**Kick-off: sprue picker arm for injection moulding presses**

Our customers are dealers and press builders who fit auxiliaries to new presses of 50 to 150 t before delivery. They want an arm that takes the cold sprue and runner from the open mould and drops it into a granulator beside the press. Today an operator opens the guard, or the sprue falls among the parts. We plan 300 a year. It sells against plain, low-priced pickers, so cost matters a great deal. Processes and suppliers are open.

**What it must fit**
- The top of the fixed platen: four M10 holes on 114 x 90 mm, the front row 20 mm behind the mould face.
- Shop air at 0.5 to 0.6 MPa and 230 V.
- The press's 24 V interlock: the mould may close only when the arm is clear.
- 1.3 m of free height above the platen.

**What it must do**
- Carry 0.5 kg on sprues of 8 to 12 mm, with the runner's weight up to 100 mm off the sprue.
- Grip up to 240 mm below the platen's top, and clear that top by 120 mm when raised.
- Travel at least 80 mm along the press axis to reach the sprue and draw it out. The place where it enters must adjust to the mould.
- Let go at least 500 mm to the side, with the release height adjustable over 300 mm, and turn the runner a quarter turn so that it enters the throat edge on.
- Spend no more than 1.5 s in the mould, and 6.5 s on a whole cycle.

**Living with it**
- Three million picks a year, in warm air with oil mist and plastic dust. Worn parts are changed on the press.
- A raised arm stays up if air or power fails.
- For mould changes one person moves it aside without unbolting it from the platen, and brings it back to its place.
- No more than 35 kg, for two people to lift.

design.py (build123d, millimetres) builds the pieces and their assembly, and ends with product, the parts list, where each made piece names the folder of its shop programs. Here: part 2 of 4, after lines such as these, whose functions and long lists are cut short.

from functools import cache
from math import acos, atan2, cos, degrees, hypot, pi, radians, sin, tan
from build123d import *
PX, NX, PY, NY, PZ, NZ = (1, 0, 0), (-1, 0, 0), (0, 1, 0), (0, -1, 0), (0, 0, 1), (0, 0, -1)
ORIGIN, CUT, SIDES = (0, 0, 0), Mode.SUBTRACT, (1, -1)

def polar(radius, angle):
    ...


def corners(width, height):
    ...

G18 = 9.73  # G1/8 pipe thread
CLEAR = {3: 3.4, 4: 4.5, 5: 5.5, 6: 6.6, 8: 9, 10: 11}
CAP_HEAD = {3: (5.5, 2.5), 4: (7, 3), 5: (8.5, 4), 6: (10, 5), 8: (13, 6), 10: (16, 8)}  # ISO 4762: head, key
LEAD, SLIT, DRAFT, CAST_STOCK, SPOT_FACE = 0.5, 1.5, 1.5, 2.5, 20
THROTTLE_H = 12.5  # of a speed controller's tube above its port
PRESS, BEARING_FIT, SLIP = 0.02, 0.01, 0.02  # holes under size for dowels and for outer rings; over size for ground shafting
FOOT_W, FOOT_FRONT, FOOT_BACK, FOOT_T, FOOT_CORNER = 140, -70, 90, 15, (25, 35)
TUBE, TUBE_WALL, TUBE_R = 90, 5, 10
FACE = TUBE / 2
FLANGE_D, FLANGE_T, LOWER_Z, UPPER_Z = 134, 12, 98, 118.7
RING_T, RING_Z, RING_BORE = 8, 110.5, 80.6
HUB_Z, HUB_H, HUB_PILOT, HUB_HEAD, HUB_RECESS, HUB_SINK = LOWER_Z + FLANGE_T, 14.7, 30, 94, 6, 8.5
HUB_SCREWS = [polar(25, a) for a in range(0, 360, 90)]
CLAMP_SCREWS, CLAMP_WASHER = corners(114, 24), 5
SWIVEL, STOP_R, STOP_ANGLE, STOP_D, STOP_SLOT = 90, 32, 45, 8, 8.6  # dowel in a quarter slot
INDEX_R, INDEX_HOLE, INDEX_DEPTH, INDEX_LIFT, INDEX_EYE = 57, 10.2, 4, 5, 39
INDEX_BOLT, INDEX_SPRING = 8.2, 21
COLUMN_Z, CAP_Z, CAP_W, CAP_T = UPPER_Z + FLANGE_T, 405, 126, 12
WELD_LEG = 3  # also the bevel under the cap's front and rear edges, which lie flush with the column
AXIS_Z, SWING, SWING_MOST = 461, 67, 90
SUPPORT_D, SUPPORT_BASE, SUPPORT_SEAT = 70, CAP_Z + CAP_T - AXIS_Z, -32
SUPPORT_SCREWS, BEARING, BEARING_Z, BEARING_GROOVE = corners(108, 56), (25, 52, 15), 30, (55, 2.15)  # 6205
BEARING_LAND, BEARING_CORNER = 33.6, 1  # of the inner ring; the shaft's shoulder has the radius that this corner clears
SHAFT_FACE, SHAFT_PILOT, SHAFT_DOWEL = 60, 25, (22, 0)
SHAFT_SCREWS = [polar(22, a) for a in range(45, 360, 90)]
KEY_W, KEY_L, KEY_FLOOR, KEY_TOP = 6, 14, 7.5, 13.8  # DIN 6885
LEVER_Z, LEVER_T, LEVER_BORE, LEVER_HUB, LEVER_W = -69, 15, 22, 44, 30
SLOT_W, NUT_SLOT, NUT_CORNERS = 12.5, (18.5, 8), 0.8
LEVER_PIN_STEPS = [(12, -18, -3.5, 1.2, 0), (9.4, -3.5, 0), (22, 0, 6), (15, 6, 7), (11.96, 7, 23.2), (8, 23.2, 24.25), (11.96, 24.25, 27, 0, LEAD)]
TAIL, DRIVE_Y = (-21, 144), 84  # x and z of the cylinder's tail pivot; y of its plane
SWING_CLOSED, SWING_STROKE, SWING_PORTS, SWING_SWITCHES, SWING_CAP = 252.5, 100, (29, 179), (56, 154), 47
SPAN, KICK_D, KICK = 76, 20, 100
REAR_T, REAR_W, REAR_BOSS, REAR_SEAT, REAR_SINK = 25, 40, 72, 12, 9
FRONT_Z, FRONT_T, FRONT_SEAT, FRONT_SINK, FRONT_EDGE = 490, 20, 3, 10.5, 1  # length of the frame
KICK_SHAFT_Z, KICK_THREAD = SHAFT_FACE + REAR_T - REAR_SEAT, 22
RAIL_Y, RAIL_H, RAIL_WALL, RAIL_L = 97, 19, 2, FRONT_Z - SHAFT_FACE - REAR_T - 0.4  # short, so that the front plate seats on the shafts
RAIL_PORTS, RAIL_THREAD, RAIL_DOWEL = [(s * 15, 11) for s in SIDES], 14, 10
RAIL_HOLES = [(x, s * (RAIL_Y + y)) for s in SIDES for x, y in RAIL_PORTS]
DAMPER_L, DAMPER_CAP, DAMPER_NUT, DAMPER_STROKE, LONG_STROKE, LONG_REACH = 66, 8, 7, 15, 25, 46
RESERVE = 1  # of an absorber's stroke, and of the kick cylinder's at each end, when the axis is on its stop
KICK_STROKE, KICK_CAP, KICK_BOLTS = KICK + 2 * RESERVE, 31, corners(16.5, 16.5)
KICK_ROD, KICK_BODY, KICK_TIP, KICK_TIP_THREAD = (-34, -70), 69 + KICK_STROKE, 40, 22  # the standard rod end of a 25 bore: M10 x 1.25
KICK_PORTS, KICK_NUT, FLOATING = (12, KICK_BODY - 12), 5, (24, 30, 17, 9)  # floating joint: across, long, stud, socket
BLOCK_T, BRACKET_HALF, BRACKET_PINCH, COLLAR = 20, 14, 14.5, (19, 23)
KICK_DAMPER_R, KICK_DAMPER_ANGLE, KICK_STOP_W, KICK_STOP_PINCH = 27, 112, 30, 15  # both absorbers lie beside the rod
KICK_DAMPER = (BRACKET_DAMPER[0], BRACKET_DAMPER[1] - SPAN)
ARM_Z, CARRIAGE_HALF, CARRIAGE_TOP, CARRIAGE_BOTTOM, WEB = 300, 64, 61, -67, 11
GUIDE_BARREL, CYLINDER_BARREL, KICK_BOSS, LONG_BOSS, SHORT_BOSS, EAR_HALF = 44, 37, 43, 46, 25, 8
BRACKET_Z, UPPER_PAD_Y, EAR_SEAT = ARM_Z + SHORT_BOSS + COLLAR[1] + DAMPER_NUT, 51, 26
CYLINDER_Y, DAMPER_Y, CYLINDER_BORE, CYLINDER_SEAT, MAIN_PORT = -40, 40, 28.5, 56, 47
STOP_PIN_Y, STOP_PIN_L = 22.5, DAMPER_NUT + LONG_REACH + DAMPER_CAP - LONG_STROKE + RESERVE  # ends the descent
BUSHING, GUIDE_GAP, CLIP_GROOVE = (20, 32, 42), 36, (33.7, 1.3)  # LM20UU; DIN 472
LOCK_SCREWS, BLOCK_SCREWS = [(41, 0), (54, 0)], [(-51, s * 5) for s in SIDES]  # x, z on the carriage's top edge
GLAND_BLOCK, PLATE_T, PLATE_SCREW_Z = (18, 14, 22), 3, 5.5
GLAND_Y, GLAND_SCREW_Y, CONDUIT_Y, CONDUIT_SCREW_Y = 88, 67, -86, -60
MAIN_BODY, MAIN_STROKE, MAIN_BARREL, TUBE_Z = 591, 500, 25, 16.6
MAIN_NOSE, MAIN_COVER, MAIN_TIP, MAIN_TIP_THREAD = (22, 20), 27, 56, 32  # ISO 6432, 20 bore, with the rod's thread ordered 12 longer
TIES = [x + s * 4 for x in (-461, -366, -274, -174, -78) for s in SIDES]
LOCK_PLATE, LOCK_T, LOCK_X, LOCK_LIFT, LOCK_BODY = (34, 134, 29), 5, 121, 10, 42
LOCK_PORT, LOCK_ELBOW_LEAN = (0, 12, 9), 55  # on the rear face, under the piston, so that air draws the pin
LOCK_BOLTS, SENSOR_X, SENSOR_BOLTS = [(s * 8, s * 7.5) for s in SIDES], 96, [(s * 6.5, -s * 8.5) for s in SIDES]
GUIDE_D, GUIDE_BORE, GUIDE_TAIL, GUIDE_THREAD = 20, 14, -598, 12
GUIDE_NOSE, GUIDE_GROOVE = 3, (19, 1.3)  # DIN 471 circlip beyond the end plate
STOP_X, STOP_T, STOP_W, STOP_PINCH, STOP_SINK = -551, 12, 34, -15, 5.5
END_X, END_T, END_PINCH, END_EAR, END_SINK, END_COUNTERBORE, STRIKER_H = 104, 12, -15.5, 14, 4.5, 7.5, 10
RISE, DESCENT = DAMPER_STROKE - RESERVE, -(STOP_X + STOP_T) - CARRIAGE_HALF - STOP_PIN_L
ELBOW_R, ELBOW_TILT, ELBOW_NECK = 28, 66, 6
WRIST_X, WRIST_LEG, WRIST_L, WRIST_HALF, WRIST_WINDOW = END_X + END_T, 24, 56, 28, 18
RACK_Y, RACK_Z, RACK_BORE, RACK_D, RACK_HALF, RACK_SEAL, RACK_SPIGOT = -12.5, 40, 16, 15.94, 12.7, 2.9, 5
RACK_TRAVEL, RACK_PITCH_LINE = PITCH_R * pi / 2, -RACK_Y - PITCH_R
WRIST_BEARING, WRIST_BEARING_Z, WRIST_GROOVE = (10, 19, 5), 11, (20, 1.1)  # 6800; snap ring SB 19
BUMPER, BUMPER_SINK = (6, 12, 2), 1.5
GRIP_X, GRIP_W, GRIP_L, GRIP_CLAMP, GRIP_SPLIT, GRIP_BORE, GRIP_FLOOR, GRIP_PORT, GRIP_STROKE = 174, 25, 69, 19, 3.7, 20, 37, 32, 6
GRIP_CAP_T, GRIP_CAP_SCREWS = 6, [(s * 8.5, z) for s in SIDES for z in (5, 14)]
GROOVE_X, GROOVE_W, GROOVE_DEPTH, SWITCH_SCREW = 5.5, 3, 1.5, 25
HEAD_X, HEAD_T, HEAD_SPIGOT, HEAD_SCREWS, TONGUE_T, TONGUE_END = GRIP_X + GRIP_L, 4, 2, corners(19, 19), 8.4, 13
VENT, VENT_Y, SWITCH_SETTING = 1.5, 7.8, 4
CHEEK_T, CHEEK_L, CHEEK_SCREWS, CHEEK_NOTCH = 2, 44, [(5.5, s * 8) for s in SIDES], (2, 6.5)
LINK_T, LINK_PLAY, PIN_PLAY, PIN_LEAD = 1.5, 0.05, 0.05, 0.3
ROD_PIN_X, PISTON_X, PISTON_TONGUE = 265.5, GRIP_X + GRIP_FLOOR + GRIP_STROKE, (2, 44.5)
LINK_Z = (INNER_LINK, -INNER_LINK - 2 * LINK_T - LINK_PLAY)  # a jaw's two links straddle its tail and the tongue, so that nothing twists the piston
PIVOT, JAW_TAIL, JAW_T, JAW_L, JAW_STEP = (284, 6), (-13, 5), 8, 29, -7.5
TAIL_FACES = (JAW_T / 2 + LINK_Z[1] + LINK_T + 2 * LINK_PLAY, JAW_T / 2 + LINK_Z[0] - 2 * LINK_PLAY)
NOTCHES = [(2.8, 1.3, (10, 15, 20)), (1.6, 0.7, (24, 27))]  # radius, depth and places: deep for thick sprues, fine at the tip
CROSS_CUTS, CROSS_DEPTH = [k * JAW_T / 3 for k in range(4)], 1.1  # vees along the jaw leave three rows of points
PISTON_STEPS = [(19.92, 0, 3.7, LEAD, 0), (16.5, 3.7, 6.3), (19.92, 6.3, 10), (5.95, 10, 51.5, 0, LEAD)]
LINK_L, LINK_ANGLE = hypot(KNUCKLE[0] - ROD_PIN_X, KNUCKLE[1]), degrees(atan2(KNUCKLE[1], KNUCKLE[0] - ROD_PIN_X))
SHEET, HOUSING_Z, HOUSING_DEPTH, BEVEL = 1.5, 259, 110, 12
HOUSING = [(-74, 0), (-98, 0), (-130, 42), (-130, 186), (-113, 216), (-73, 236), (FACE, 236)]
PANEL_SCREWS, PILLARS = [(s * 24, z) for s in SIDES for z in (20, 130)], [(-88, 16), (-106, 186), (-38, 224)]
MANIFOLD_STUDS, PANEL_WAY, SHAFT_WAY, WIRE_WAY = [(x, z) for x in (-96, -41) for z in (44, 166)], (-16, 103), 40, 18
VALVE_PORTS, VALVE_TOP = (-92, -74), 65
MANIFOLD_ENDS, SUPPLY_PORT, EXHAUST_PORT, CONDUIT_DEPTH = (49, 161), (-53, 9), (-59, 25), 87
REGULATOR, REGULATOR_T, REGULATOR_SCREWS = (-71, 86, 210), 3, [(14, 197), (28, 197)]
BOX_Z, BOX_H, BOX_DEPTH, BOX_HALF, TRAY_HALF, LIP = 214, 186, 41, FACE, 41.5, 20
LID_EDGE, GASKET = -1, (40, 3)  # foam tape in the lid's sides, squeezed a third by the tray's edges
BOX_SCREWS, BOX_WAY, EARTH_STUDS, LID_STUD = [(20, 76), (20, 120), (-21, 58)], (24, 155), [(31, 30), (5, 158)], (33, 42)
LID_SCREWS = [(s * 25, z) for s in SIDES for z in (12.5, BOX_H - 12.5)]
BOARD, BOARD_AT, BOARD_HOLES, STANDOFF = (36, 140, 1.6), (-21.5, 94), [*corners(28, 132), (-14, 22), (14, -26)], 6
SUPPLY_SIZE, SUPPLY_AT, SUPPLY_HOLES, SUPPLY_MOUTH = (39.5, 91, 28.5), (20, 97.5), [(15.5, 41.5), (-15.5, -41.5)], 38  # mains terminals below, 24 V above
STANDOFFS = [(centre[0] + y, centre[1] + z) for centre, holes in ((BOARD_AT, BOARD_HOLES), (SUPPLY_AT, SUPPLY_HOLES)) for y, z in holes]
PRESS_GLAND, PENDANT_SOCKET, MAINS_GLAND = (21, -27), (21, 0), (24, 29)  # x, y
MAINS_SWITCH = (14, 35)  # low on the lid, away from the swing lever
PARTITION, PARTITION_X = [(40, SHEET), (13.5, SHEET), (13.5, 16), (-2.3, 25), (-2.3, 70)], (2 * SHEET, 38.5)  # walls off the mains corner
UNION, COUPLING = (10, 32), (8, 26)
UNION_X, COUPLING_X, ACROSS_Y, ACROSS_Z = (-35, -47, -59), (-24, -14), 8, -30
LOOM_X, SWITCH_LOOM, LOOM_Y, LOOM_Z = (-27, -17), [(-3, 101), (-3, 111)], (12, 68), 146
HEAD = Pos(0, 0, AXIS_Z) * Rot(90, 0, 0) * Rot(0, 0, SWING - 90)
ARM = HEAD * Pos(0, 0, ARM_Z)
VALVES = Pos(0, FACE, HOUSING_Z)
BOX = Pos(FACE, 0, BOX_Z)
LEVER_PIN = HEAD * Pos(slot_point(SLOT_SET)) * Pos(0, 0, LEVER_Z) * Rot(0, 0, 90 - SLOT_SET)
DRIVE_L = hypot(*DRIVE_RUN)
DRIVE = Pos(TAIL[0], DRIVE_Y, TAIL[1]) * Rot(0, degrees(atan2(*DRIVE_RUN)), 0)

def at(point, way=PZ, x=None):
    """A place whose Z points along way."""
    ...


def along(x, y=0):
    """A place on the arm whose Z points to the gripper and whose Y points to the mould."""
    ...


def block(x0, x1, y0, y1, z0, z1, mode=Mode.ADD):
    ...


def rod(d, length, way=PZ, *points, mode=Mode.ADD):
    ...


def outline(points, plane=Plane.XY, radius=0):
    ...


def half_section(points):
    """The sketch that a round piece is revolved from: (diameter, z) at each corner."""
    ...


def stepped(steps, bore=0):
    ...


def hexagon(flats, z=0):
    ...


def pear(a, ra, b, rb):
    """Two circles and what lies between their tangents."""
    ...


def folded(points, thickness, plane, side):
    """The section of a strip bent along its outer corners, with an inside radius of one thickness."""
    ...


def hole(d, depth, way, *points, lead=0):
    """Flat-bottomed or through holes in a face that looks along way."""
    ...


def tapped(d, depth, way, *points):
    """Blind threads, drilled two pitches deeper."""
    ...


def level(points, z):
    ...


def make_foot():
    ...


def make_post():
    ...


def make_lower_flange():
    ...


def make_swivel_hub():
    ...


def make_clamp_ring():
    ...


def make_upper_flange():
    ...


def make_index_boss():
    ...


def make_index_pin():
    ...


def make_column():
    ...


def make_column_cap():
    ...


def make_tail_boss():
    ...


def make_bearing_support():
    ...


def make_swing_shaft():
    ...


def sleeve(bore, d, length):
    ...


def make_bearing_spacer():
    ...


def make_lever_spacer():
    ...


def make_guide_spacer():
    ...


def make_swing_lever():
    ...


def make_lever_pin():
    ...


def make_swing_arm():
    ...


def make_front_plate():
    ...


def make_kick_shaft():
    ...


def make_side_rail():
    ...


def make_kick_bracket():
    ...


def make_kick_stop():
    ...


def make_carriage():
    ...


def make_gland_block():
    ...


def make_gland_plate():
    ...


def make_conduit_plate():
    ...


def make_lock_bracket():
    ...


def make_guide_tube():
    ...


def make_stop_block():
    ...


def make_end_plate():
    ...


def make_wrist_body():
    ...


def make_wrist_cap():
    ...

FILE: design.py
# ---------------------------------------------------------------- gripper

def make_gripper_body():
    half = GRIP_W / 2
    with BuildPart() as body:
        block(-half, half, -half, half, 0, GRIP_L)
        block(-half, half, GRIP_SPLIT, half, 0, GRIP_CLAMP, CUT)
        hole(10, GRIP_CLAMP, NZ, ORIGIN)
        hole(4, GRIP_W, PY, *[(x, half, z) for x, z in GRIP_CAP_SCREWS])
        hole(GRIP_BORE, GRIP_L - GRIP_FLOOR, PZ, (0, 0, GRIP_L), lead=LEAD)
        hole(10, GRIP_L - GRIP_PORT + 3, PZ, (0, 0, GRIP_L))
        hole(5, half, NX, (-half, 0, GRIP_PORT))  # M5 air port
        tapped(3, 7.5, PZ, *level(HEAD_SCREWS, GRIP_L))
        for s in SIDES:  # switch grooves
            block(s * GROOVE_X - GROOVE_W / 2, s * GROOVE_X + GROOVE_W / 2, half - GROOVE_DEPTH, half, 0, GRIP_L, CUT)
        tapped(3, 6, PY, (0, half, SWITCH_SCREW))
    return body.part


def make_clamp_cap():
    with BuildPart() as cap:
        extrude(outline([(-GRIP_W / 2, 0.2), (GRIP_W / 2, 0.2), (GRIP_W / 2, GRIP_CLAMP - 0.2), (-GRIP_W / 2, GRIP_CLAMP - 0.2)], radius=1), GRIP_CAP_T)
        hole(CLEAR[4], GRIP_CAP_T, NZ, *level(GRIP_CAP_SCREWS, 0))
    return cap.part


def make_gripper_head():
    with BuildPart() as head:
        block(-GRIP_W / 2, GRIP_W / 2, -GRIP_W / 2, GRIP_W / 2, 0, HEAD_T)
        block(-GRIP_W / 2, GRIP_W / 2, -TONGUE_T / 2, TONGUE_T / 2, HEAD_T, TONGUE_END)
        revolve(stepped([(GRIP_BORE - 0.05, -HEAD_SPIGOT, 0, 0.3, 0)]))
        hole(6, TONGUE_END + HEAD_SPIGOT, NZ, (0, 0, -HEAD_SPIGOT), lead=0.3)
        hole(CLEAR[3], HEAD_T, NZ, *level(HEAD_SCREWS, 0))
        hole(VENT, HEAD_T + HEAD_SPIGOT, PZ, (0, -VENT_Y, HEAD_T))  # vents the spring's side
        hole(3, TONGUE_T, PY, *[(y, TONGUE_T / 2, HEAD_T + x) for x, y in CHEEK_SCREWS])
    return head.part


def make_gripper_piston():
    thickness, start = PISTON_TONGUE
    with BuildPart() as piston:
        revolve(stepped(PISTON_STEPS))
        block(-4, 4, thickness / 2, 4, start, 60, CUT)
        block(-4, 4, -4, -thickness / 2, start, 60, CUT)
        hole(3 - PRESS, thickness, PY, (0, thickness / 2, ROD_PIN_X - PISTON_X), lead=PIN_LEAD)
    return piston.part


CHEEK_PIVOTS = [(PIVOT[0] - HEAD_X - HEAD_T, s * PIVOT[1]) for s in SIDES]


def make_cheek():
    half = GRIP_W / 2
    with BuildPart() as cheek:
        with BuildSketch() as blank:
            add(outline([(0, -half), (CHEEK_L - 6, -half), (CHEEK_L, -5), (CHEEK_L, 5), (CHEEK_L - 6, half), (0, half)]))
            fillet([v for v in blank.vertices() if v.X > 1], 5)
            for s in SIDES:  # it drops over the pivots, past the head's screws
                add(outline([(0, s * (CHEEK_NOTCH[1] - 1)), (CHEEK_NOTCH[0], s * CHEEK_NOTCH[1]), (CHEEK_NOTCH[0], s * half), (0, s * half)]), mode=CUT)
        extrude(amount=CHEEK_T)
        hole(3.2, CHEEK_T, NZ, *level(CHEEK_SCREWS, 0))
        hole(4 + PIN_PLAY, CHEEK_T, NZ, *level(CHEEK_PIVOTS, 0), lead=PIN_LEAD)
    return cheek.part


def make_link():
    with BuildPart() as link:
        with BuildSketch():
            SlotCenterPoint((LINK_L / 2, 0), (LINK_L, 0), 6.4)
        extrude(amount=LINK_T)
        hole(3 + PIN_PLAY, LINK_T, NZ, ORIGIN, (LINK_L, 0, 0))
    return link.part


def make_jaw():
    face = -PIVOT[1]
    with BuildPart() as jaw:
        with BuildSketch() as blank:
            add(pear((0, 0), 5.5, JAW_TAIL, 3.5))
            add(outline([(0, -5.5), (8, face), (JAW_L, face), (JAW_L, -3.5), (24, -2.5), (23, 2), (21.5, 2), (20, -2), (8, -1), polar(5.5, 40)]))
            fillet([v for v in blank.vertices() if 7 < v.X < 25 and -3 < v.Y < 0], 1.7)
            for radius, depth, places in NOTCHES:
                with Locations(*[(x, face + depth - radius) for x in places]):
                    Circle(radius, mode=CUT)
        extrude(amount=JAW_T)
        for z in CROSS_CUTS:
            extrude(outline([(face + CROSS_DEPTH, z), (face - 0.1, z + CROSS_DEPTH + 0.1), (face - 0.1, z - CROSS_DEPTH - 0.1)], Plane.YZ), JAW_L + 1, both=True, mode=CUT)
        block(-20, JAW_STEP, -10, 12, 0, TAIL_FACES[0], CUT)
        block(-20, JAW_STEP, -10, 12, TAIL_FACES[1], JAW_T, CUT)
        hole(4 - PRESS, JAW_T, PZ, (0, 0, JAW_T), lead=PIN_LEAD)
        hole(3 - PRESS, JAW_T, PZ, (*JAW_TAIL, TAIL_FACES[1]), lead=PIN_LEAD)
    return jaw.part


# ---------------------------------------------------------------- housings

def facet(k):
    """The outer plane of the valve wall from corner k to the next: X along it, Y to the rear, Z outward."""
    (x0, z0), (x1, z1) = HOUSING[k], HOUSING[k + 1]
    return Plane((x0, 0, z0), x_dir=(x1 - x0, 0, z1 - z0), z_dir=(z0 - z1, 0, x1 - x0)), hypot(x1 - x0, z1 - z0)


CONDUIT_GLAND = facet(4)[0].location * Pos(facet(4)[1] / 2, CONDUIT_DEPTH)


def make_valve_panel():
    (left, low), (_, high) = HOUSING[2:4]
    fold, wide = left + BEVEL, BEVEL * 2 ** 0.5
    bevel = Plane((fold, 0, 0), x_dir=(-1, 1, 0), z_dir=(1, 1, 0))
    with BuildPart() as panel:
        extrude(outline([(FACE, 0), HOUSING[1], (fold + 2, low - 16), (fold + 2, high + 22), *HOUSING[4:]], Plane.XZ), SHEET, dir=PY)
        extrude(folded([(fold + 2, 0), (fold, 0), (left, BEVEL)], SHEET, Plane.XY.offset(low - 16), Side.RIGHT), high - low + 38, dir=PZ)
        for z, run in ((low, -16), (high, 22)):
            extrude(outline([(2, z + run), (wide, z), (wide, z + run)], bevel), 2 * SHEET, both=True, mode=CUT)
        hole(CLEAR[5], SHEET, NY, *[(x, 0, z) for x, z in PANEL_SCREWS])
        hole(4, SHEET, NY, *[(x, 0, z) for x, z in PILLARS + MANIFOLD_STUDS])
        hole(WIRE_WAY, SHEET, NY, (PANEL_WAY[0], 0, PANEL_WAY[1]))
        hole(SHAFT_WAY, SHEET, NY, (0, 0, AXIS_Z - HOUSING_Z))
    return panel.part


def make_valve_wall():
    (left, low), (_, high) = HOUSING[2:4]
    back = BEVEL + SHEET
    with BuildPart() as wall:
        extrude(folded([*HOUSING[:-1], (0, HOUSING[-1][1])], SHEET, Plane.XZ.offset(-SHEET), Side.RIGHT), HOUSING_DEPTH, dir=PY)  # ends a finger's width from the lever
        block(left - 1, left + 4, 0, back, low, high, CUT)  # the front edge follows the panel's bevel
        (lower, length), (upper, _) = facet(1), facet(3)
        extrude(outline([(length - 22, SHEET), (length - 2, back), (length + 2, back), (length + 2, SHEET)], lower), 3, both=True, mode=CUT)
        extrude(outline([(27, SHEET), (2, back), (-2, back), (-2, SHEET)], upper), 3, both=True, mode=CUT)
        with Locations(CONDUIT_GLAND):
            Hole(25.4 / 2, 2 * SHEET)
    return wall.part


def make_valve_cover():
    with BuildPart() as cover:
        extrude(outline([(FACE, 0), *HOUSING[1:]], radius=2 * SHEET), SHEET)
        hole(CLEAR[4], SHEET, NZ, *level(PILLARS, 0))
    return cover.part


def make_regulator_bracket():
    x, y, z = REGULATOR
    with BuildPart() as bracket:
        extrude(folded([(0, -22), (0, REGULATOR_T), (x + FACE - 15, REGULATOR_T)], REGULATOR_T, Plane.XZ.offset(-5), Side.LEFT), y + 11, dir=PY)
        extrude(outline([(-50, 0), (-16, 0), (-16, y - 16), (-50, y - 16)], radius=4), REGULATOR_T, mode=CUT)
        hole(18.5, REGULATOR_T, NZ, (x + FACE, y, 0))
        hole(CLEAR[5], REGULATOR_T, PX, *[(0, sy, sz - z) for sy, sz in REGULATOR_SCREWS])
    return bracket.part


def make_box_tray():
    lip = BOX_DEPTH - SHEET
    with BuildPart() as tray:
        extrude(folded([(lip, LIP), (lip, 0), (0, 0), (0, BOX_H), (lip, BOX_H), (lip, BOX_H - LIP)], SHEET, Plane.XZ, Side.RIGHT), TRAY_HALF, both=True)
        for d, places in ((CLEAR[5], BOX_SCREWS), (WIRE_WAY, [BOX_WAY]), (4, EARTH_STUDS), (4.2, STANDOFFS)):
            hole(d, SHEET, NX, *[(0, y, z) for y, z in places])
        hole(5.4, SHEET, PX, *[(lip, y, z) for y, z in LID_SCREWS])
        hole(16.3, SHEET, NZ, *level([PRESS_GLAND, PENDANT_SOCKET, MAINS_GLAND], 0))
    return tray.part


def make_box_lid():
    roof = BOX_H + 2 * SHEET
    with BuildPart() as lid:
        extrude(folded([(BOX_DEPTH, 0), (BOX_DEPTH, roof), (WELD_LEG + 1, roof)], SHEET, Plane.XZ, Side.LEFT), TRAY_HALF, both=True)  # the roof sheds drips past the front joint, and clears the cap's weld
        block(0, 2 * BOX_DEPTH, -BOX_HALF, BOX_HALF, 0, BOX_H, CUT)
        extrude(folded([(LID_EDGE, -BOX_HALF), (BOX_DEPTH, -BOX_HALF), (BOX_DEPTH, BOX_HALF), (LID_EDGE, BOX_HALF)], SHEET, Plane.XY, Side.LEFT), BOX_H, dir=PZ)
        hole(5, SHEET, PX, *[(BOX_DEPTH, y, z) for y, z in LID_SCREWS])
        hole(4, SHEET, PX, (BOX_DEPTH, *LID_STUD))
        with Locations((BOX_DEPTH, *MAINS_SWITCH)):
            Box(2 * SHEET, 19.2, 13, mode=CUT)
    return lid.part


def make_partition():
    with BuildPart() as partition:
        extrude(folded(PARTITION, SHEET, Plane.YZ.offset(PARTITION_X[0]), Side.RIGHT), PARTITION_X[1] - PARTITION_X[0], dir=PX)
        block(PARTITION_X[1] - 3, BOX_DEPTH, -BOX_HALF, BOX_HALF, 0, LIP + 10, CUT)  # clears the tray's lip and its nut
        hole(16.3, SHEET, NZ, (*MAINS_GLAND, SHEET))
    return partition.part


def make_relay_board():
    with BuildPart() as board:
        with BuildSketch():
            Rectangle(*BOARD[:2])
            with Locations(*BOARD_HOLES):
                Circle(1.6, mode=CUT)
        extrude(amount=BOARD[2])
    return board.part


# ---------------------------------------------------------------- bought: fasteners, bearings and seals

@cache
def cap_screw(d, length):
    head, key = CAP_HEAD[d]
    with BuildPart() as screw:
        revolve(stepped([(d, -length, 0, min(0.12 * d, 0.6), 0), (head, 0, d, 0, 0.09 * d)]))
        extrude(hexagon(key, d), -0.55 * d, mode=CUT)
    return screw.part


@cache
def button_screw(d, length):
    with BuildPart() as screw:
        revolve(half_section([(0, -length), (0.76 * d, -length), (d, 0.12 * d - length), (d, 0), (1.9 * d, 0), (1.9 * d, 0.08 * d), (1.72 * d, 0.22 * d), (0.8 * d, 0.55 * d), (0, 0.55 * d)]))
        extrude(hexagon(0.62 * d, 0.55 * d), -0.33 * d, mode=CUT)
    return screw.part


@cache
def nut(d, flats, height):
    with BuildPart() as body:
        extrude(hexagon(flats), height)
        revolve(stepped([(1.16 * flats, 0, height, 0.06 * flats, 0.06 * flats)], d), mode=Mode.INTERSECT)
    return body.part


@cache
def dowel(d, length):
    with BuildPart() as pin:
        revolve(stepped([(d, 0, length, d / 10, d / 10)]))
    return pin.part


def turned(steps, bore=0):
    with BuildPart() as piece:
        revolve(stepped(steps, bore))
    return piece.part


def make_swing_inner_ring():
    with BuildPart() as ring:
        revolve(stepped([(BEARING_LAND, 0, BEARING[2])], BEARING[0]))
        chamfer(ring.edges().filter_by(GeomType.CIRCLE).group_by(SortBy.RADIUS)[0], BEARING_CORNER)
    return ring.part


def o_ring(bore, cord):
    with BuildPart() as ring:
        Torus((bore + cord) / 2, cord / 2)
    return ring.part


@cache
def circlip(groove, inside, thickness):
    with BuildPart() as clip:
        revolve(stepped([(groove, 0, thickness)], inside))
        block(0, groove, -groove / 8, groove / 8, 0, thickness, CUT)
    return clip.part


def make_e_clip():
    with BuildPart() as clip:
        revolve(stepped([(16, 0, 1)], 8))
        block(0, 10, -3.2, 3.2, 0, 1, CUT)
    return clip.part


def make_stop_pin():
    with BuildPart() as pin:
        extrude(hexagon(8), STOP_PIN_L - 2)
        revolve(stepped([(6, -10, 0, 0.6, 0), (7.5, 0, STOP_PIN_L, 0, LEAD)]))
    return pin.part


def make_key():
    with BuildPart() as key:
        Box(KEY_W, KEY_W, KEY_L)
    return key.part


def make_shaft_nut():
    with BuildPart() as ring:
        revolve(stepped([(32, 0, 6.6), (27, 6.6, 9.6, 0, 1)], 20))
        with PolarLocations(16, 4):
            Box(5, 4, 20, mode=CUT)
    return ring.part


def make_pull_ring():
    return o_ring(16, 1.5)


def make_shoulder_screw():
    with BuildPart() as screw:
        revolve(stepped([(10, -32, -16, 0.6, 0), (11.96, -16, 0), (18, 0, 9, 0, 1)]))
        extrude(hexagon(6, 9), -5, mode=CUT)
    return screw.part


def make_pillar():
    with BuildPart() as pillar:
        extrude(hexagon(8), HOUSING_DEPTH)
        hole(4, 12, NZ, ORIGIN)
        hole(4, 12, PZ, (0, 0, HOUSING_DEPTH))
    return pillar.part


def make_clamp_lever():
    with BuildPart() as lever:
        revolve(half_section([(0, -25), (6, -25), (6, 0), (12, 0), (12, 10), (17, 12), (16, 30), (11, 33), (0, 33)]))
        extrude(outline([(0, 17), (16, 27), (55, 39), (54, 45), (0, 32)], Plane.XZ, 2), 4.5, both=True)
    return lever.part


# ---------------------------------------------------------------- bought: cylinders, absorbers and air fittings

def make_swing_cylinder():
    with BuildPart() as cylinder:
        revolve(stepped([(SWING_CAP, 16, 42, 2, 0), (44, 42, 168), (SWING_CAP, 168, 190, 0, 2), (25, 190, 193)]))
        hole(40, SWING_STROKE + 30, PZ, (0, 0, 170))
        hole(16.06, 23, PZ, (0, 0, 193))
        rod(26, 15.6, PY, (0, -7.8, 0))
        block(-13, 13, -7.8, 7.8, 0, 16)
        hole(12, 16, PY, (0, 8, 0))
        rod(15, 6, PY, *[(0, 21, z) for z in SWING_PORTS])
        hole(G18, 8, PY, *[(0, 27, z) for z in SWING_PORTS])
    return cylinder.part


def make_swing_rod():
    """The origin is the centre of the rod end's ball."""
    piston = 40 - SWING_CLOSED
    return turned([(39.9, piston, piston + 30), (16, piston + 30, -58), (12, -58, -34, 0, 0.6)])


def make_rod_end():
    with BuildPart() as end:
        revolve(stepped([(22, -50, -43.5), (17.5, -43.5, -13)]))
        rod(30, 12, PY, (0, -6, 0))
        rod(15.4, 16, PY, (0, -8, 0))
        hole(12, 16, PY, (0, 8, 0))
        hole(12, 24, NZ, (0, 0, -50))
    return end.part


def make_swing_switch():
    with BuildPart() as switch:
        rod(8, 24, PZ, (0, 0, -12))
        block(-4, 4, -4, 0, -12, 12)
    return switch.part


def make_kick_cylinder():
    """The origin is the middle of the rod-side face."""
    with BuildPart() as cylinder:
        revolve(stepped([(13.95, -2, 0), (KICK_CAP, 0, 26), (29, 26, KICK_BODY - 22), (KICK_CAP, KICK_BODY - 22, KICK_BODY, 0, 1), (14, KICK_BODY, KICK_BODY + 2)]))
        block(-14.5, 14.5, -20, 20, -5, 200, Mode.INTERSECT)
        hole(25, KICK_STROKE + 20, NZ, (0, 0, 26))
        hole(10.06, 28, NZ, (0, 0, -2))
        hole(5, 7.5, NZ, *level(KICK_BOLTS, 0))
        hole(5, 7.5, PZ, *level(KICK_BOLTS, KICK_BODY))
        hole(G18, 7, NX, *[(-14.5, 0, z) for z in KICK_PORTS])
    return cylinder.part


def make_kick_rod():
    tip, piston = -KICK_TIP - RESERVE, 26 + KICK_STROKE - RESERVE
    return turned([(10, tip, piston, 0.6, 0), (24.9, piston, piston + 20)])


def make_floating_joint():
    """The origin is the shoulder of its stud."""
    d, length, stud, socket = FLOATING
    with BuildPart() as coupling:
        revolve(stepped([(10, -stud, 0, 0.6, 0), (14, 0, 5), (d, 5, length - 8, 1, 1)]))
        extrude(hexagon(17, length - 8), 8)
        hole(10, socket + 1, PZ, (0, 0, length))
    return coupling.part


def make_main_cylinder():
    """The origin is the shoulder behind the M22 x 1.5 nose."""
    with BuildPart() as cylinder:
        revolve(stepped([(MAIN_COVER, -MAIN_BODY, 20 - MAIN_BODY, 1, 0), (MAIN_BARREL, 20 - MAIN_BODY, -30), (MAIN_COVER, -30, 0), (MAIN_NOSE[0], 0, MAIN_NOSE[1], 0, 1)]))
        hole(20, MAIN_STROKE + 30, PZ, (0, 0, -35))
        hole(8.06, 35 + MAIN_NOSE[1], PZ, (0, 0, MAIN_NOSE[1]))
        hole(15, 2, PY, (0, 14, MAIN_PORT - CYLINDER_SEAT))
        hole(G18, 7, PY, (0, 12, MAIN_PORT - CYLINDER_SEAT))
        hole(G18, 8, NZ, (0, 0, -MAIN_BODY))
    return cylinder.part


def make_main_rod():
    piston = RISE - 65 - MAIN_STROKE
    return turned([(19.9, piston, piston + 30), (8, piston + 30, MAIN_TIP + RISE, 0, 0.6)])


def make_tail_throttle():
    with BuildPart() as valve:
        revolve(stepped([(G18, -6, 0), (20, 0, 13, 0, 3)]))
        rod(11, TUBE_Z, PX, (0, 0, 6.5))
        rod(11.5, 12, PZ, (TUBE_Z, 0, 0.5))
        hole(5, 5, PZ, (0, 0, 13))
    return valve.part


def make_tail_needle():
    with BuildPart() as needle:
        revolve(half_section([(0, -4), (5, -4), (5, 0), (8, 0), (8, 3), (4, 10), (0, 10)]))
        extrude(hexagon(9), 3)
    return needle.part


def make_bumper():
    bore, d, thickness = BUMPER
    with BuildPart() as bumper:
        revolve(stepped([(d + 0.2, 0, thickness)], bore))
        block(0, d, -1, 1, 0, thickness, CUT)  # lets the air reach the whole piston
    return bumper.part


@cache
def absorber(stroke):
    """The origin is the front face of the M14 x 1.5 body."""
    with BuildPart() as body:
        revolve(stepped([(14, -DAMPER_L, 0, 1, 0)]))
        hole(9, stroke + 8, PZ, (0, 0, -8))
        hole(5.06, 8, PZ, ORIGIN)
    return body.part


@cache
def plunger(reach):
    return turned([(8.94, -16, -8), (5, -8, reach), (12, reach, reach + DAMPER_CAP, 0, 1.5)])


def make_lock_cylinder():
    with BuildPart() as cylinder:
        with BuildSketch():
            RectangleRounded(26, 24, 2)
            with Locations(*corners(15, 24)):
                Rectangle(3, 3, mode=CUT)
        extrude(amount=LOCK_BODY)
        hole(16, LOCK_LIFT + 8, NZ, (0, 0, 14))
        hole(8.06, LOCK_BODY, NZ, ORIGIN)
        hole(4, 9, NZ, *level(LOCK_BOLTS, 0))
        hole(5, 5.5, PY, LOCK_PORT)  # M5 air port
        hole(2, 14 - LOCK_PORT[2], PZ, (0, 6.5, 14))  # its passage to the floor of the bore
    return cylinder.part


def make_lock_pin():
    return turned([(8, -21, 14, 1, 0), (15.9, 14, 22), (8, 22, LOCK_BODY + 3), (5, LOCK_BODY + 3, LOCK_BODY + 11)])


def make_lock_knob():
    with BuildPart() as knob:
        revolve(half_section([(5, 0), (8, 0), (9, 9), (13, 14), (20, 16), (20, 17.5), (0, 17.5), (0, 10), (5, 10)]))
    return knob.part


@cache
def elbow(thread, tube, height):
    """A push-in elbow whose mouth points along X."""
    with BuildPart() as fitting:
        revolve(stepped([(thread, -0.6 * thread, 0), (tube + 3, 0, height + tube / 2 + 2.5, 0, 1)]))
        extrude(hexagon(thread + 2.5), 2.5)
        rod(tube + 4, tube + 10, PX, (0, 0, height))
    return fitting.part


@cache
def speed_controller(vent=False):
    with BuildPart() as fitting:
        revolve(stepped([(G18, -6, 0), (14, 0, 19, 0, 1), (4, 19, 29), (9, 29, 35, LEAD, LEAD)]))
        extrude(hexagon(11, 19), 4)
        rod(10, 18, PX, (0, 0, THROTTLE_H))
        if vent:
            rod(8, 16, NX, (0, 0, THROTTLE_H))
    return fitting.part


def make_wrist_throttle():
    with BuildPart() as fitting:
        add(elbow(5, 4, 7))
        revolve(stepped([(3, 11, 12.5), (8, 12.5, 15.5, LEAD, LEAD)]))
    return fitting.part


def make_manifold():
    """Built in the housing's frame."""
    with BuildPart() as base:
        block(-104, -36, SHEET, SHEET + 4, MANIFOLD_ENDS[0] - 11, MANIFOLD_ENDS[1] + 11)
        block(-104, -36, SHEET, 34, *MANIFOLD_ENDS)
        hole(CLEAR[4], 4, NY, *[(x, SHEET, z) for x, z in MANIFOLD_STUDS])
        rod(13, 8, NZ, (*SUPPLY_PORT, MANIFOLD_ENDS[0]))
        hole(G18, 8, NZ, (*EXHAUST_PORT, MANIFOLD_ENDS[0]))
        block(-36, -20, 30, 34, *MANIFOLD_ENDS)  # wiring duct under the coils
        block(-20, -11, 30, 44, PANEL_WAY[1] - 12, PANEL_WAY[1] + 12)  # its multipole socket
    return base.part


def make_valve(ports):
    with BuildPart() as valve:
        block(-108, -56, 34, 59, -7.8, 7.8)
        block(-56, -20, 34, 55, -7.5, 7.5)
        for x in VALVE_PORTS[:ports]:
            rod(11, VALVE_TOP - 59, PY, (x, 59, 0))
    return valve.part


def in_line(size, held):
    """A union or a mated plug and socket, about the middle of its line."""
    d, length = size
    return turned([(d, -length / 2, -2, LEAD, 0), (d - 1.5, -2, 2), (d, 2, length / 2, 0, LEAD)], held)


def make_silencer():
    return turned([(G18, -6, 0), (12, 0, 48), (17, 48, 74, 1, 4)])


def make_regulator():
    """The origin is the shoulder under its bracket."""
    with BuildPart() as body:
        with BuildSketch():
            RectangleRounded(28, 28, 4)
        extrude(amount=-24)
        rod(18, 16)
        rod(21, 29, NZ)
        rod(27, 12, PY, (0, 14, -14))  # gauge
        hole(6, 12, PZ, (0, 0, 16))
        hole(6, 6, NZ, (0, 0, -29))
        hole(G18, 7, NX, (-14, 0, -12))
        hole(G18, 7, NY, (0, -14, -16))
    return body.part


def make_filter_bowl():
    with BuildPart() as bowl:
        revolve(half_section([(25, 0), (24, -37), (10, -48), (6, -48), (6, -46), (9, -46), (20, -36), (21, -6), (21, 0)]))
    return bowl.part


def make_hand_valve():
    with BuildPart() as valve:
        revolve(stepped([(G18, -6, 0), (15, 0, 23, 0, 3)]))
        rod(17, 12, PX, (7, 0, 14.5))
        rod(10, 8, PX, (0, 0, 14.5))
        rod(13, 20, PY, (0, 0, 14.5))  # shop air, 8 mm tube
    return valve.part


@cache
def tie(barrel, offset, held):
    with BuildPart() as strap:
        with BuildSketch():
            add(pear((0, 0), barrel / 2 + 0.8, (0, offset), held / 2 + 0.8))
            add(pear((0, 0), barrel / 2, (0, offset), held / 2), mode=CUT)
        extrude(amount=2.4, both=True)
    return strap.part


# ---------------------------------------------------------------- bought: glands and electrics

@cache
def make_conduit_gland():
    with BuildPart() as gland:
        extrude(hexagon(30), 6)
        revolve(stepped([(25, -9, 0), (29, 0, 9), (32, 9, 32, 1, 2)]))
        hole(21, 41, PZ, (0, 0, 32))
        hole(25.2, 22, PZ, (0, 0, 32))
    return gland.part


def make_spiral_gland():
    ribs = [step for k in range(7) for step in ((11.5, 24 + 7.5 * k, 27.5 + 7.5 * k), (19 - 0.7 * k, 27.5 + 7.5 * k, 31.5 + 7.5 * k, 1, 1))]
    with BuildPart() as gland:
        extrude(hexagon(20), 18)
        revolve(stepped([(16, -9, 0), (19, 0, 24, 0, 2), *ribs]))
        hole(10, 90, NZ, (0, 0, -9))
    return gland.part


def make_tail_elbow():
    bend = Axis((ELBOW_R, 0, ELBOW_NECK), PY)
    with BuildPart() as gland:
        revolve(stepped([(16, -9, 0), (23, 0, ELBOW_NECK, LEAD, LEAD)], 10.5))
        for start, sweep, d in ((0, 35, 21), (35, 45, 18), (80, 100, 14)):
            with BuildSketch(Plane.XY.offset(ELBOW_NECK), mode=Mode.PRIVATE) as section:
                Circle(d / 2)
                Circle(10.5 / 2, mode=CUT)
            revolve(section.sketch.rotate(bend, start), bend, sweep)
    return gland.part


def make_press_gland():
    with BuildPart() as gland:
        extrude(hexagon(18), 3)
        revolve(half_section([(0, -8), (16, -8), (16, 0), (16.5, 3), (16, 20), (12, 42), (9.5, 44), (8.5, 67), (0, 67)]))
        hole(7.2, 75, NZ, (0, 0, -8))
    return gland.part


def make_mains_gland():
    with BuildPart() as gland:
        extrude(hexagon(19), 3.5)
        revolve(stepped([(16, -8, 0), (15, 0, 5.5), (19, 5.5, 21, 0, 3)]))
        hole(7.2, 29, NZ, (0, 0, -8))
    return gland.part


def make_arm_sensor():
    with BuildPart() as sensor:
        with BuildSketch():
            RectangleRounded(20, 24, 2)
        extrude(amount=20)
        rod(14, 13, NZ)
        hole(3.2, 20, NZ, *level(SENSOR_BOLTS, 0))
    return sensor.part


def make_grip_switch():
    with BuildPart() as switch:
        block(-GROOVE_X - 1.45, -GROOVE_X + 1.45, -GROOVE_DEPTH, 2, 4, 29)  # it senses 2.5 from its tip, where the magnet stands with a sprue held
        block(-GROOVE_X - 1.45, 3.5, 0, 2, -5.4, 5.4)
        with BuildSketch(Plane.XZ):
            SlotCenterToCenter(SWITCH_SETTING, 3.2, rotation=90)
        extrude(amount=-2, mode=CUT)
    return switch.part


def make_power_supply():
    width, length, height = SUPPLY_SIZE
    with BuildPart() as supply:
        block(-width / 2, width / 2, -length / 2, length / 2, 0, 2)
        block(-width / 2, width / 2, 8 - SUPPLY_MOUTH, SUPPLY_MOUTH - 8, 2, height)
        block(-9, 9, -SUPPLY_MOUTH, SUPPLY_MOUTH, 2, 16)  # shrouded terminals: L and N at one end, 0 V and 24 V at the other
        hole(CLEAR[3], 2, NZ, *level(SUPPLY_HOLES, 0))
    return supply.part


def make_gasket():
    with BuildPart() as tape:
        Box(*GASKET, BOX_H)
    return tape.part


def make_mains_switch():
    with BuildPart() as switch:
        block(-10.5, 10.5, -7.5, 7.5, 0, 2)
        block(-9.5, 9.5, -6.35, 6.35, -11, 0)
        block(-3.9, 3.9, -2.4, 2.4, -17.1, -11)
        extrude(outline([(-8.3, 2), (8.3, 2), (8.3, 5), (-8.3, 3)], Plane.XZ), 5, both=True)
    return switch.part


if __name__ == "__main__":
    WRIST, GRIPPER, MAIN = along(WRIST_X), along(GRIP_X), along(CYLINDER_SEAT, CYLINDER_Y)
    PINION = WRIST * Pos(0, 0, RACK_Z)
    RACK = WRIST * at((-RACK_TRAVEL / 2, RACK_Y, RACK_Z), PX, NZ)
    WRIST_CAPS = [WRIST * at((s * WRIST_HALF, RACK_Y, RACK_Z), (s, 0, 0)) for s in SIDES]
    HALVES = [ARM, ARM * Rot(180, 0, 0)]  # the gripper's two sides
    INDEX = Pos(0, -INDEX_R, HUB_Z - INDEX_DEPTH)
    SWING_BEARINGS = [HEAD * at((0, 0, s * BEARING_Z), (0, 0, s)) for s in SIDES]
    WRIST_BEARINGS = [PINION * at((0, 0, s * WRIST_BEARING_Z), (0, 0, s)) for s in SIDES]
    KICKER = HEAD * Pos(*KICK_ROD, BRACKET_Z + BLOCK_T)
    KICK_PADS = [HEAD * at((*KICK_DAMPER, ARM_Z + SHORT_BOSS), NZ), HEAD * at((*KICK_DAMPER, ARM_Z - KICK - SHORT_BOSS))]  # where the carriage stops
    FRONT_DAMPER, REAR_DAMPER = [pad * Pos(0, 0, -DAMPER_CAP - RESERVE) for pad in KICK_PADS]
    UP_DAMPER, DOWN_DAMPER = [ARM * at((s * (CARRIAGE_HALF + DAMPER_NUT), DAMPER_Y, 0), (s, 0, 0)) for s in SIDES]
    KICK_STOP = HEAD * Pos(0, -SPAN, ARM_Z - KICK - SHORT_BOSS - COLLAR[1] - DAMPER_NUT - BLOCK_T) * Rot(0, 0, KICK_DAMPER_ANGLE + 90)
    FLOAT = ARM * Pos(*KICK_ROD, EAR_HALF + KICK_NUT)
    LINKS = [(k, half * Pos(0, 0, z)) for k, half in enumerate(HALVES, 1) for z in LINK_Z]
    LOCK = ARM * at((LOCK_X, CARRIAGE_TOP + LOCK_T, 0), PY)
    LOCK_ELBOW = LOCK * at(LOCK_PORT, PY, NX) * Rot(0, 0, LOCK_ELBOW_LEAN)
    SENSOR = LOCK * Pos(SENSOR_X - LOCK_X, 0, 0)
    SPIRAL = ARM * at((-CARRIAGE_HALF, GLAND_Y, 0), NX, NY)
    CONDUIT_END = ARM * at((-CARRIAGE_HALF, CONDUIT_Y, 0), NX, PY)
    CONDUIT_START = VALVES * CONDUIT_GLAND
    TAIL_ELBOW = ARM * Rot(-ELBOW_TILT, 0, 0) * at((GUIDE_TAIL, 0, 0), NX)
    TAIL_THROTTLE = MAIN * at((0, 0, -MAIN_BODY), NZ, PY)
    FILTER = Pos(*REGULATOR)
    SUPPLY_ELBOW, MAIN_THROTTLE = FILTER * at((0, -14, -16), NY) * Rot(0, 0, 72), ARM * Pos(MAIN_PORT, CYLINDER_Y, 12) * Rot(0, 0, 175)
    CARD = BOX * at((STANDOFF, *BOARD_AT), PX)
    SUPPLY = BOX * at((STANDOFF, *SUPPLY_AT), PX)
    EARTHS = [*[BOX * at((0, y, z), PX) for y, z in EARTH_STUDS], BOX * at((BOX_DEPTH, *LID_STUD), NX)]
    SWITCH = BOX * at((BOX_DEPTH, *MAINS_SWITCH), PX)
    UNIONS = [ARM * at((x, ACROSS_Y, ACROSS_Z), PY) for x in UNION_X]
    HAND_COUPLING = ARM * at((WRIST_X + 12, -22, -24), NY)
    COUPLINGS = [*[VALVES * Pos(x, LOOM_Y[0], LOOM_Z) for x in LOOM_X], *[VALVES * at((x, LOOM_Y[1], z), PY) for x, z in SWITCH_LOOM],
                 *[ARM * at((x, ACROSS_Y, ACROSS_Z), PY) for x in COUPLING_X], HAND_COUPLING]
    LOOP_UPPER, LOOP_LOWER, LOOP_Z = -28, -68, 33  # the rod port's tube before the carriage
    TIED_UPPER, TIED_LOWER = [[(x, y, LOOP_Z) for x in xs] for y, xs in ((LOOP_UPPER, (0, 22, 60, 84)), (LOOP_LOWER, (82, 50)))]
    LOOP_TIES = [ARM * at(point, PX) for point in TIED_UPPER + TIED_LOWER]
    FLIP, QUARTER = Rot(180, 0, 0), Rot(0, 0, 90)
    bushing = turned([(BUSHING[1], 0, BUSHING[2], LEAD, LEAD)], BUSHING[0] + 0.04)
    kick_shaft, side_rail, wrist_cap = make_kick_shaft(), make_side_rail(), make_wrist_cap()
    cheek, link, jaw, e_clip = make_cheek(), make_link(), make_jaw(), make_e_clip()
    grommet = turned([(21, -1.5, 0), (WIRE_WAY, 0, TUBE_WALL + SHEET), (21, TUBE_WALL + SHEET, 8)], 15)
    stud = turned([(4, 0, 10, 0, 0.45)])

    assembly = Compound(children=[
        Location() * make_foot(),  # Foot-1
        Pos(0, 0, FOOT_T) * make_post(),  # Post-1
        Pos(0, 0, LOWER_Z) * make_lower_flange(),  # Lower flange-1
        Pos(0, 0, HUB_Z) * make_swivel_hub(),  # Swivel hub-1
        *[Pos(x, y, HUB_Z + HUB_H - HUB_SINK) * cap_screw(8, 16) for x, y in HUB_SCREWS],  # Hub screw
        Pos(0, 0, RING_Z) * make_clamp_ring(),  # Clamp ring-1

        Pos(0, 0, UPPER_Z) * make_upper_flange(),  # Upper flange-1
        Pos(*polar(STOP_R, STOP_ANGLE), HUB_Z) * dowel(STOP_D, 20),  # Swivel stop-1
        *[Pos(x, y, COLUMN_Z) * sleeve(8.4, 14, CLAMP_WASHER) for x, y in CLAMP_SCREWS],  # Clamp washer
        *[Pos(x, y, COLUMN_Z + CLAMP_WASHER) * cap_screw(8, 25) for x, y in CLAMP_SCREWS],  # Clamp screw
        INDEX * make_index_pin(),  # Index pin-1
        INDEX * Pos(0, 0, INDEX_BOLT) * sleeve(6.4, 8, INDEX_SPRING),  # Index spring-1
        Pos(0, -INDEX_R, COLUMN_Z) * make_index_boss(),  # Index boss-1
        INDEX * at((0, 0, INDEX_EYE + 8.55), PY) * make_pull_ring(),  # Pull ring-1
        Pos(0, 0, COLUMN_Z) * make_column(),  # Column-1
        Pos(0, 0, CAP_Z) * make_column_cap(),  # Column cap-1
        at((TAIL[0], FACE, TAIL[1]), PY) * make_tail_boss(),  # Tail boss-1

        at((0, 0, AXIS_Z), NY) * make_bearing_support(),  # Bearing support-1
        *[Pos(x, y, AXIS_Z + SUPPORT_SEAT) * cap_screw(8, 20) for x, y in SUPPORT_SCREWS],  # Support screw
        *[place * Pos(0, 0, -2) * circlip(BEARING_GROOVE[0], 46, 2) for place in SWING_BEARINGS],  # Bearing circlip
        *[place * sleeve(34.2, *BEARING[1:]) for place in SWING_BEARINGS],  # Swing bearing outer
        *[place * make_swing_inner_ring() for place in SWING_BEARINGS],  # Swing bearing inner
        HEAD * make_swing_shaft(),  # Swing shaft-1
        HEAD * Pos(0, 0, -BEARING_Z) * make_bearing_spacer(),  # Bearing spacer-1
        HEAD * Pos(0, 0, LEVER_Z + LEVER_T) * make_lever_spacer(),  # Lever spacer-1
        HEAD * Pos(KEY_FLOOR + KEY_W / 2, 0, LEVER_Z + LEVER_T / 2) * make_key(),  # Key-1
        HEAD * Pos(0, 0, LEVER_Z) * make_swing_lever(),  # Swing lever-1
        HEAD * at((0, 0, LEVER_Z), NZ) * make_shaft_nut(),  # Shaft nut-1
        LEVER_PIN * FLIP * make_lever_pin(),  # Lever pin-1
        LEVER_PIN * Pos(0, 0, LEVER_T - NUT_SLOT[1]) * nut(12, 18, 10.8),  # Lever pin nut-1
        LEVER_PIN * FLIP * Pos(0, 0, LEVER_PIN_STEPS[5][1]) * e_clip,  # Lever pin clip-1
        DRIVE * make_swing_cylinder(),  # Swing cylinder-1
        DRIVE * Pos(0, 0, DRIVE_L) * make_swing_rod(),  # Swing rod-1
        DRIVE * Pos(0, 0, DRIVE_L) * make_rod_end(),  # Rod end-1
        DRIVE * Pos(0, 0, DRIVE_L - 56) * nut(12, 18, 6),  # Rod end nut-1
        DRIVE * at((0, 8, 0), PY) * make_shoulder_screw(),  # Tail screw-1
        *[DRIVE * Pos(0, 26, z) * make_swing_switch() for z in SWING_SWITCHES],  # Swing switch
        *[DRIVE * Pos(0, 0, z) * tie(44, 26, 8) for z in SWING_SWITCHES],  # Switch band
        *[DRIVE * at((0, 27, z), PY, NX) * speed_controller(vent=True) for z in SWING_PORTS],  # Swing throttle

        HEAD * Pos(0, 0, SHAFT_FACE) * make_swing_arm(),  # Swing arm-1
        HEAD * Pos(*SHAFT_DOWEL, SHAFT_FACE - 10) * dowel(6, 20),  # Arm dowel-1
        *[HEAD * Pos(x, y, SHAFT_FACE + REAR_T - REAR_SINK) * cap_screw(8, 25) for x, y in SHAFT_SCREWS],  # Arm screw
        *[HEAD * Pos(0, s * SPAN, KICK_SHAFT_Z) * kick_shaft for s in SIDES],  # Kick shaft
        *[HEAD * at((0, s * SPAN, SHAFT_FACE), NZ) * cap_screw(10, 30) for s in SIDES],  # Rear shaft screw
        *[HEAD * Rot(0, 0, turn) * Pos(0, RAIL_Y, SHAFT_FACE + REAR_T) * side_rail for turn in (0, 180)],  # Side rail
        *[HEAD * at((x, y, SHAFT_FACE), NZ) * cap_screw(5, 35) for x, y in RAIL_HOLES],  # Rail screw
        *[HEAD * Pos(x, y, FRONT_Z - RAIL_DOWEL) * dowel(5, 16) for x, y in RAIL_HOLES],  # Rail dowel
        HEAD * Pos(0, 0, FRONT_Z) * make_front_plate(),  # Front plate-1
        *[HEAD * Pos(0, s * SPAN, FRONT_Z + FRONT_T - FRONT_SINK) * cap_screw(10, 25) for s in SIDES],  # Front shaft screw
        KICK_STOP * make_kick_stop(),  # Kick stop-1
        KICK_STOP * at((-KICK_STOP_W / 2, KICK_STOP_PINCH, BLOCK_T / 2), NX) * cap_screw(5, 30),  # Kick stop screw-1
        *[place * absorber(DAMPER_STROKE) for place in (FRONT_DAMPER, REAR_DAMPER, UP_DAMPER)],  # Absorber
        *[place * plunger(DAMPER_STROKE) for place in (FRONT_DAMPER * Pos(0, 0, RESERVE - DAMPER_STROKE), REAR_DAMPER, UP_DAMPER)],  # Absorber plunger
        DOWN_DAMPER * absorber(LONG_STROKE),  # Long absorber-1
        DOWN_DAMPER * plunger(LONG_REACH),  # Long absorber plunger-1
        *[place * FLIP * nut(14, 21, DAMPER_NUT) for place in (*[pad * Pos(0, 0, -COLLAR[1]) for pad in KICK_PADS], UP_DAMPER, DOWN_DAMPER * QUARTER)],  # Absorber nut
        *[pad * FLIP * nut(14, *COLLAR) for pad in KICK_PADS],  # Stop collar
        ARM * at((-CARRIAGE_HALF, STOP_PIN_Y, 0), NX) * QUARTER * make_stop_pin(),  # Stop pin-1
        HEAD * Pos(0, -SPAN, BRACKET_Z) * make_kick_bracket(),  # Kick bracket-1
        HEAD * at((BRACKET_PINCH, BRACKET_HALF - SPAN, BRACKET_Z + BLOCK_T / 2), PY, NX) * make_clamp_lever(),  # Clamp lever-1
        KICKER * make_kick_cylinder(),  # Kick cylinder-1
        KICKER * make_kick_rod(),  # Kick rod-1
        *[KICKER * at((x, y, -BLOCK_T), NZ) * cap_screw(5, 25) for x, y in KICK_BOLTS],  # Kick cylinder screw
        *[KICKER * at((-14.5, 0, z), NX, NZ) * speed_controller() for z in KICK_PORTS],  # Kick throttle
        FLOAT * make_floating_joint(),  # Floating joint-1
        *[FLOAT * Pos(0, 0, z) * nut(10, 16, KICK_NUT) for z in (FLOATING[1], -KICK_NUT)],  # Kick rod nut

        ARM * make_carriage(),  # Carriage-1
        *[ARM * Pos(0, y, k * BUSHING[2]) * bushing for y, k in ((SPAN, 0), (SPAN, -1), (-SPAN, -0.5))],  # Kick bushing
        *[ARM * at((0, y, s * k * BUSHING[2]), (0, 0, s)) * circlip(CLIP_GROOVE[0], 27, 1.2) for s in SIDES for y, k in ((SPAN, 1), (-SPAN, 0.5))],  # Kick circlip
        along(-GUIDE_GAP / 2) * make_guide_spacer(),  # Guide spacer-1
        *[ARM * at((s * GUIDE_GAP / 2, 0, 0), (s, 0, 0)) * bushing for s in SIDES],  # Guide bushing
        *[ARM * at((s * (GUIDE_GAP / 2 + BUSHING[2]), 0, 0), (s, 0, 0)) * circlip(CLIP_GROOVE[0], 27, 1.2) for s in SIDES],  # Guide circlip
        MAIN * make_main_cylinder(),  # Main cylinder-1
        MAIN * make_main_rod(),  # Main rod-1
        along(CARRIAGE_HALF, CYLINDER_Y) * nut(MAIN_NOSE[0], 27, 8),  # Nose nut-1
        MAIN_THROTTLE * speed_controller(),  # Main throttle-1
        TAIL_THROTTLE * make_tail_throttle(),  # Tail throttle-1
        TAIL_THROTTLE * Pos(0, 0, 13) * make_tail_needle(),  # Tail needle-1
        *[place * Pos(0, 0, -2.4) * sleeve(6, 7.6, 4.8) for place in LOOP_TIES],  # Loop tie
        *[place * in_line(UNION, 4) for place in UNIONS],  # Tube union
        *[place * in_line(COUPLING, 2.5) for place in COUPLINGS],  # Lead coupling
        *[along(x, CYLINDER_Y) * tie(MAIN_BARREL, TUBE_Z, 6.2) for x in TIES],  # Tie
        ARM * Pos(-CARRIAGE_HALF, CARRIAGE_TOP, 0) * make_gland_block(),  # Gland block-1
        *[ARM * at((x, CARRIAGE_TOP + GLAND_BLOCK[1], z), PY) * cap_screw(4, 20) for x, z in BLOCK_SCREWS],  # Gland block screw
        SPIRAL * make_gland_plate(),  # Gland plate-1
        *[SPIRAL * Pos(GLAND_Y - GLAND_SCREW_Y, s * PLATE_SCREW_Z, PLATE_T) * cap_screw(4, 8) for s in SIDES],  # Gland plate screw
        SPIRAL * Pos(0, 0, PLATE_T) * make_spiral_gland(),  # Spiral gland-1
        CONDUIT_END * make_conduit_plate(),  # Conduit plate-1
        *[CONDUIT_END * Pos(CONDUIT_SCREW_Y - CONDUIT_Y, s * PLATE_SCREW_Z, PLATE_T) * cap_screw(4, 10) for s in SIDES],  # Conduit plate screw
        *[place * QUARTER * make_conduit_gland() for place in (CONDUIT_START, CONDUIT_END * Pos(0, 0, PLATE_T))],  # Conduit gland
        *[place * QUARTER * FLIP * nut(25, 30, 5) for place in (CONDUIT_START * Pos(0, 0, -SHEET), CONDUIT_END)],  # Conduit nut
        LOCK * Pos(0, 0, -LOCK_T) * make_lock_bracket(),  # Lock bracket-1
        *[LOCK * Pos(x - LOCK_X, z, 0) * cap_screw(5, 12) for x, z in LOCK_SCREWS],  # Lock bracket screw
        LOCK * make_lock_cylinder(),  # Lock cylinder-1
        LOCK * make_lock_pin(),  # Lock pin-1
        LOCK * Pos(0, 0, LOCK_BODY + 3) * make_lock_knob(),  # Lock knob-1
        *[LOCK * at((x, y, -LOCK_T), NZ) * cap_screw(4, 12) for x, y in LOCK_BOLTS],  # Lock screw
        LOCK_ELBOW * elbow(5, 4, 7),  # Lock fitting-1
        SENSOR * make_arm_sensor(),  # Arm sensor-1
        *[SENSOR * Pos(x, y, 20) * button_screw(3, 25) for x, y in SENSOR_BOLTS],  # Sensor screw

        along(GUIDE_TAIL) * make_guide_tube(),  # Guide tube-1
        TAIL_ELBOW * make_tail_elbow(),  # Tail elbow-1
        WRIST * circlip(24, GUIDE_GROOVE[0], 1.2),  # Guide clip-1
        WRIST * Pos(0, 0, GUIDE_NOSE) * turned([(GUIDE_BORE + 0.4, -6, 0, LEAD, 0), (18, 0, 2, 0, LEAD)], 11),  # Edge bush-1
        along(STOP_X) * make_stop_block(),  # Stop block-1
        along(STOP_X) * at((STOP_PINCH, STOP_W / 2 - STOP_SINK, STOP_T / 2), PY) * cap_screw(5, 25),  # Pinch screw-1
        along(END_X) * make_end_plate(),  # End plate-1
        along(END_X) * at((END_EAR - 1, END_PINCH, END_T / 2), PX) * cap_screw(5, 25),  # Pinch screw-2
        along(END_X, DAMPER_Y) * FLIP * turned([(6, -10, 0, 0.6, 0), (14, 0, STRIKER_H, 0, 1)]),  # Striker-1
        along(WRIST_X, CYLINDER_Y) * nut(8, 13, 6.8),  # Main rod nut-1

        WRIST * make_wrist_body(),  # Wrist body-1
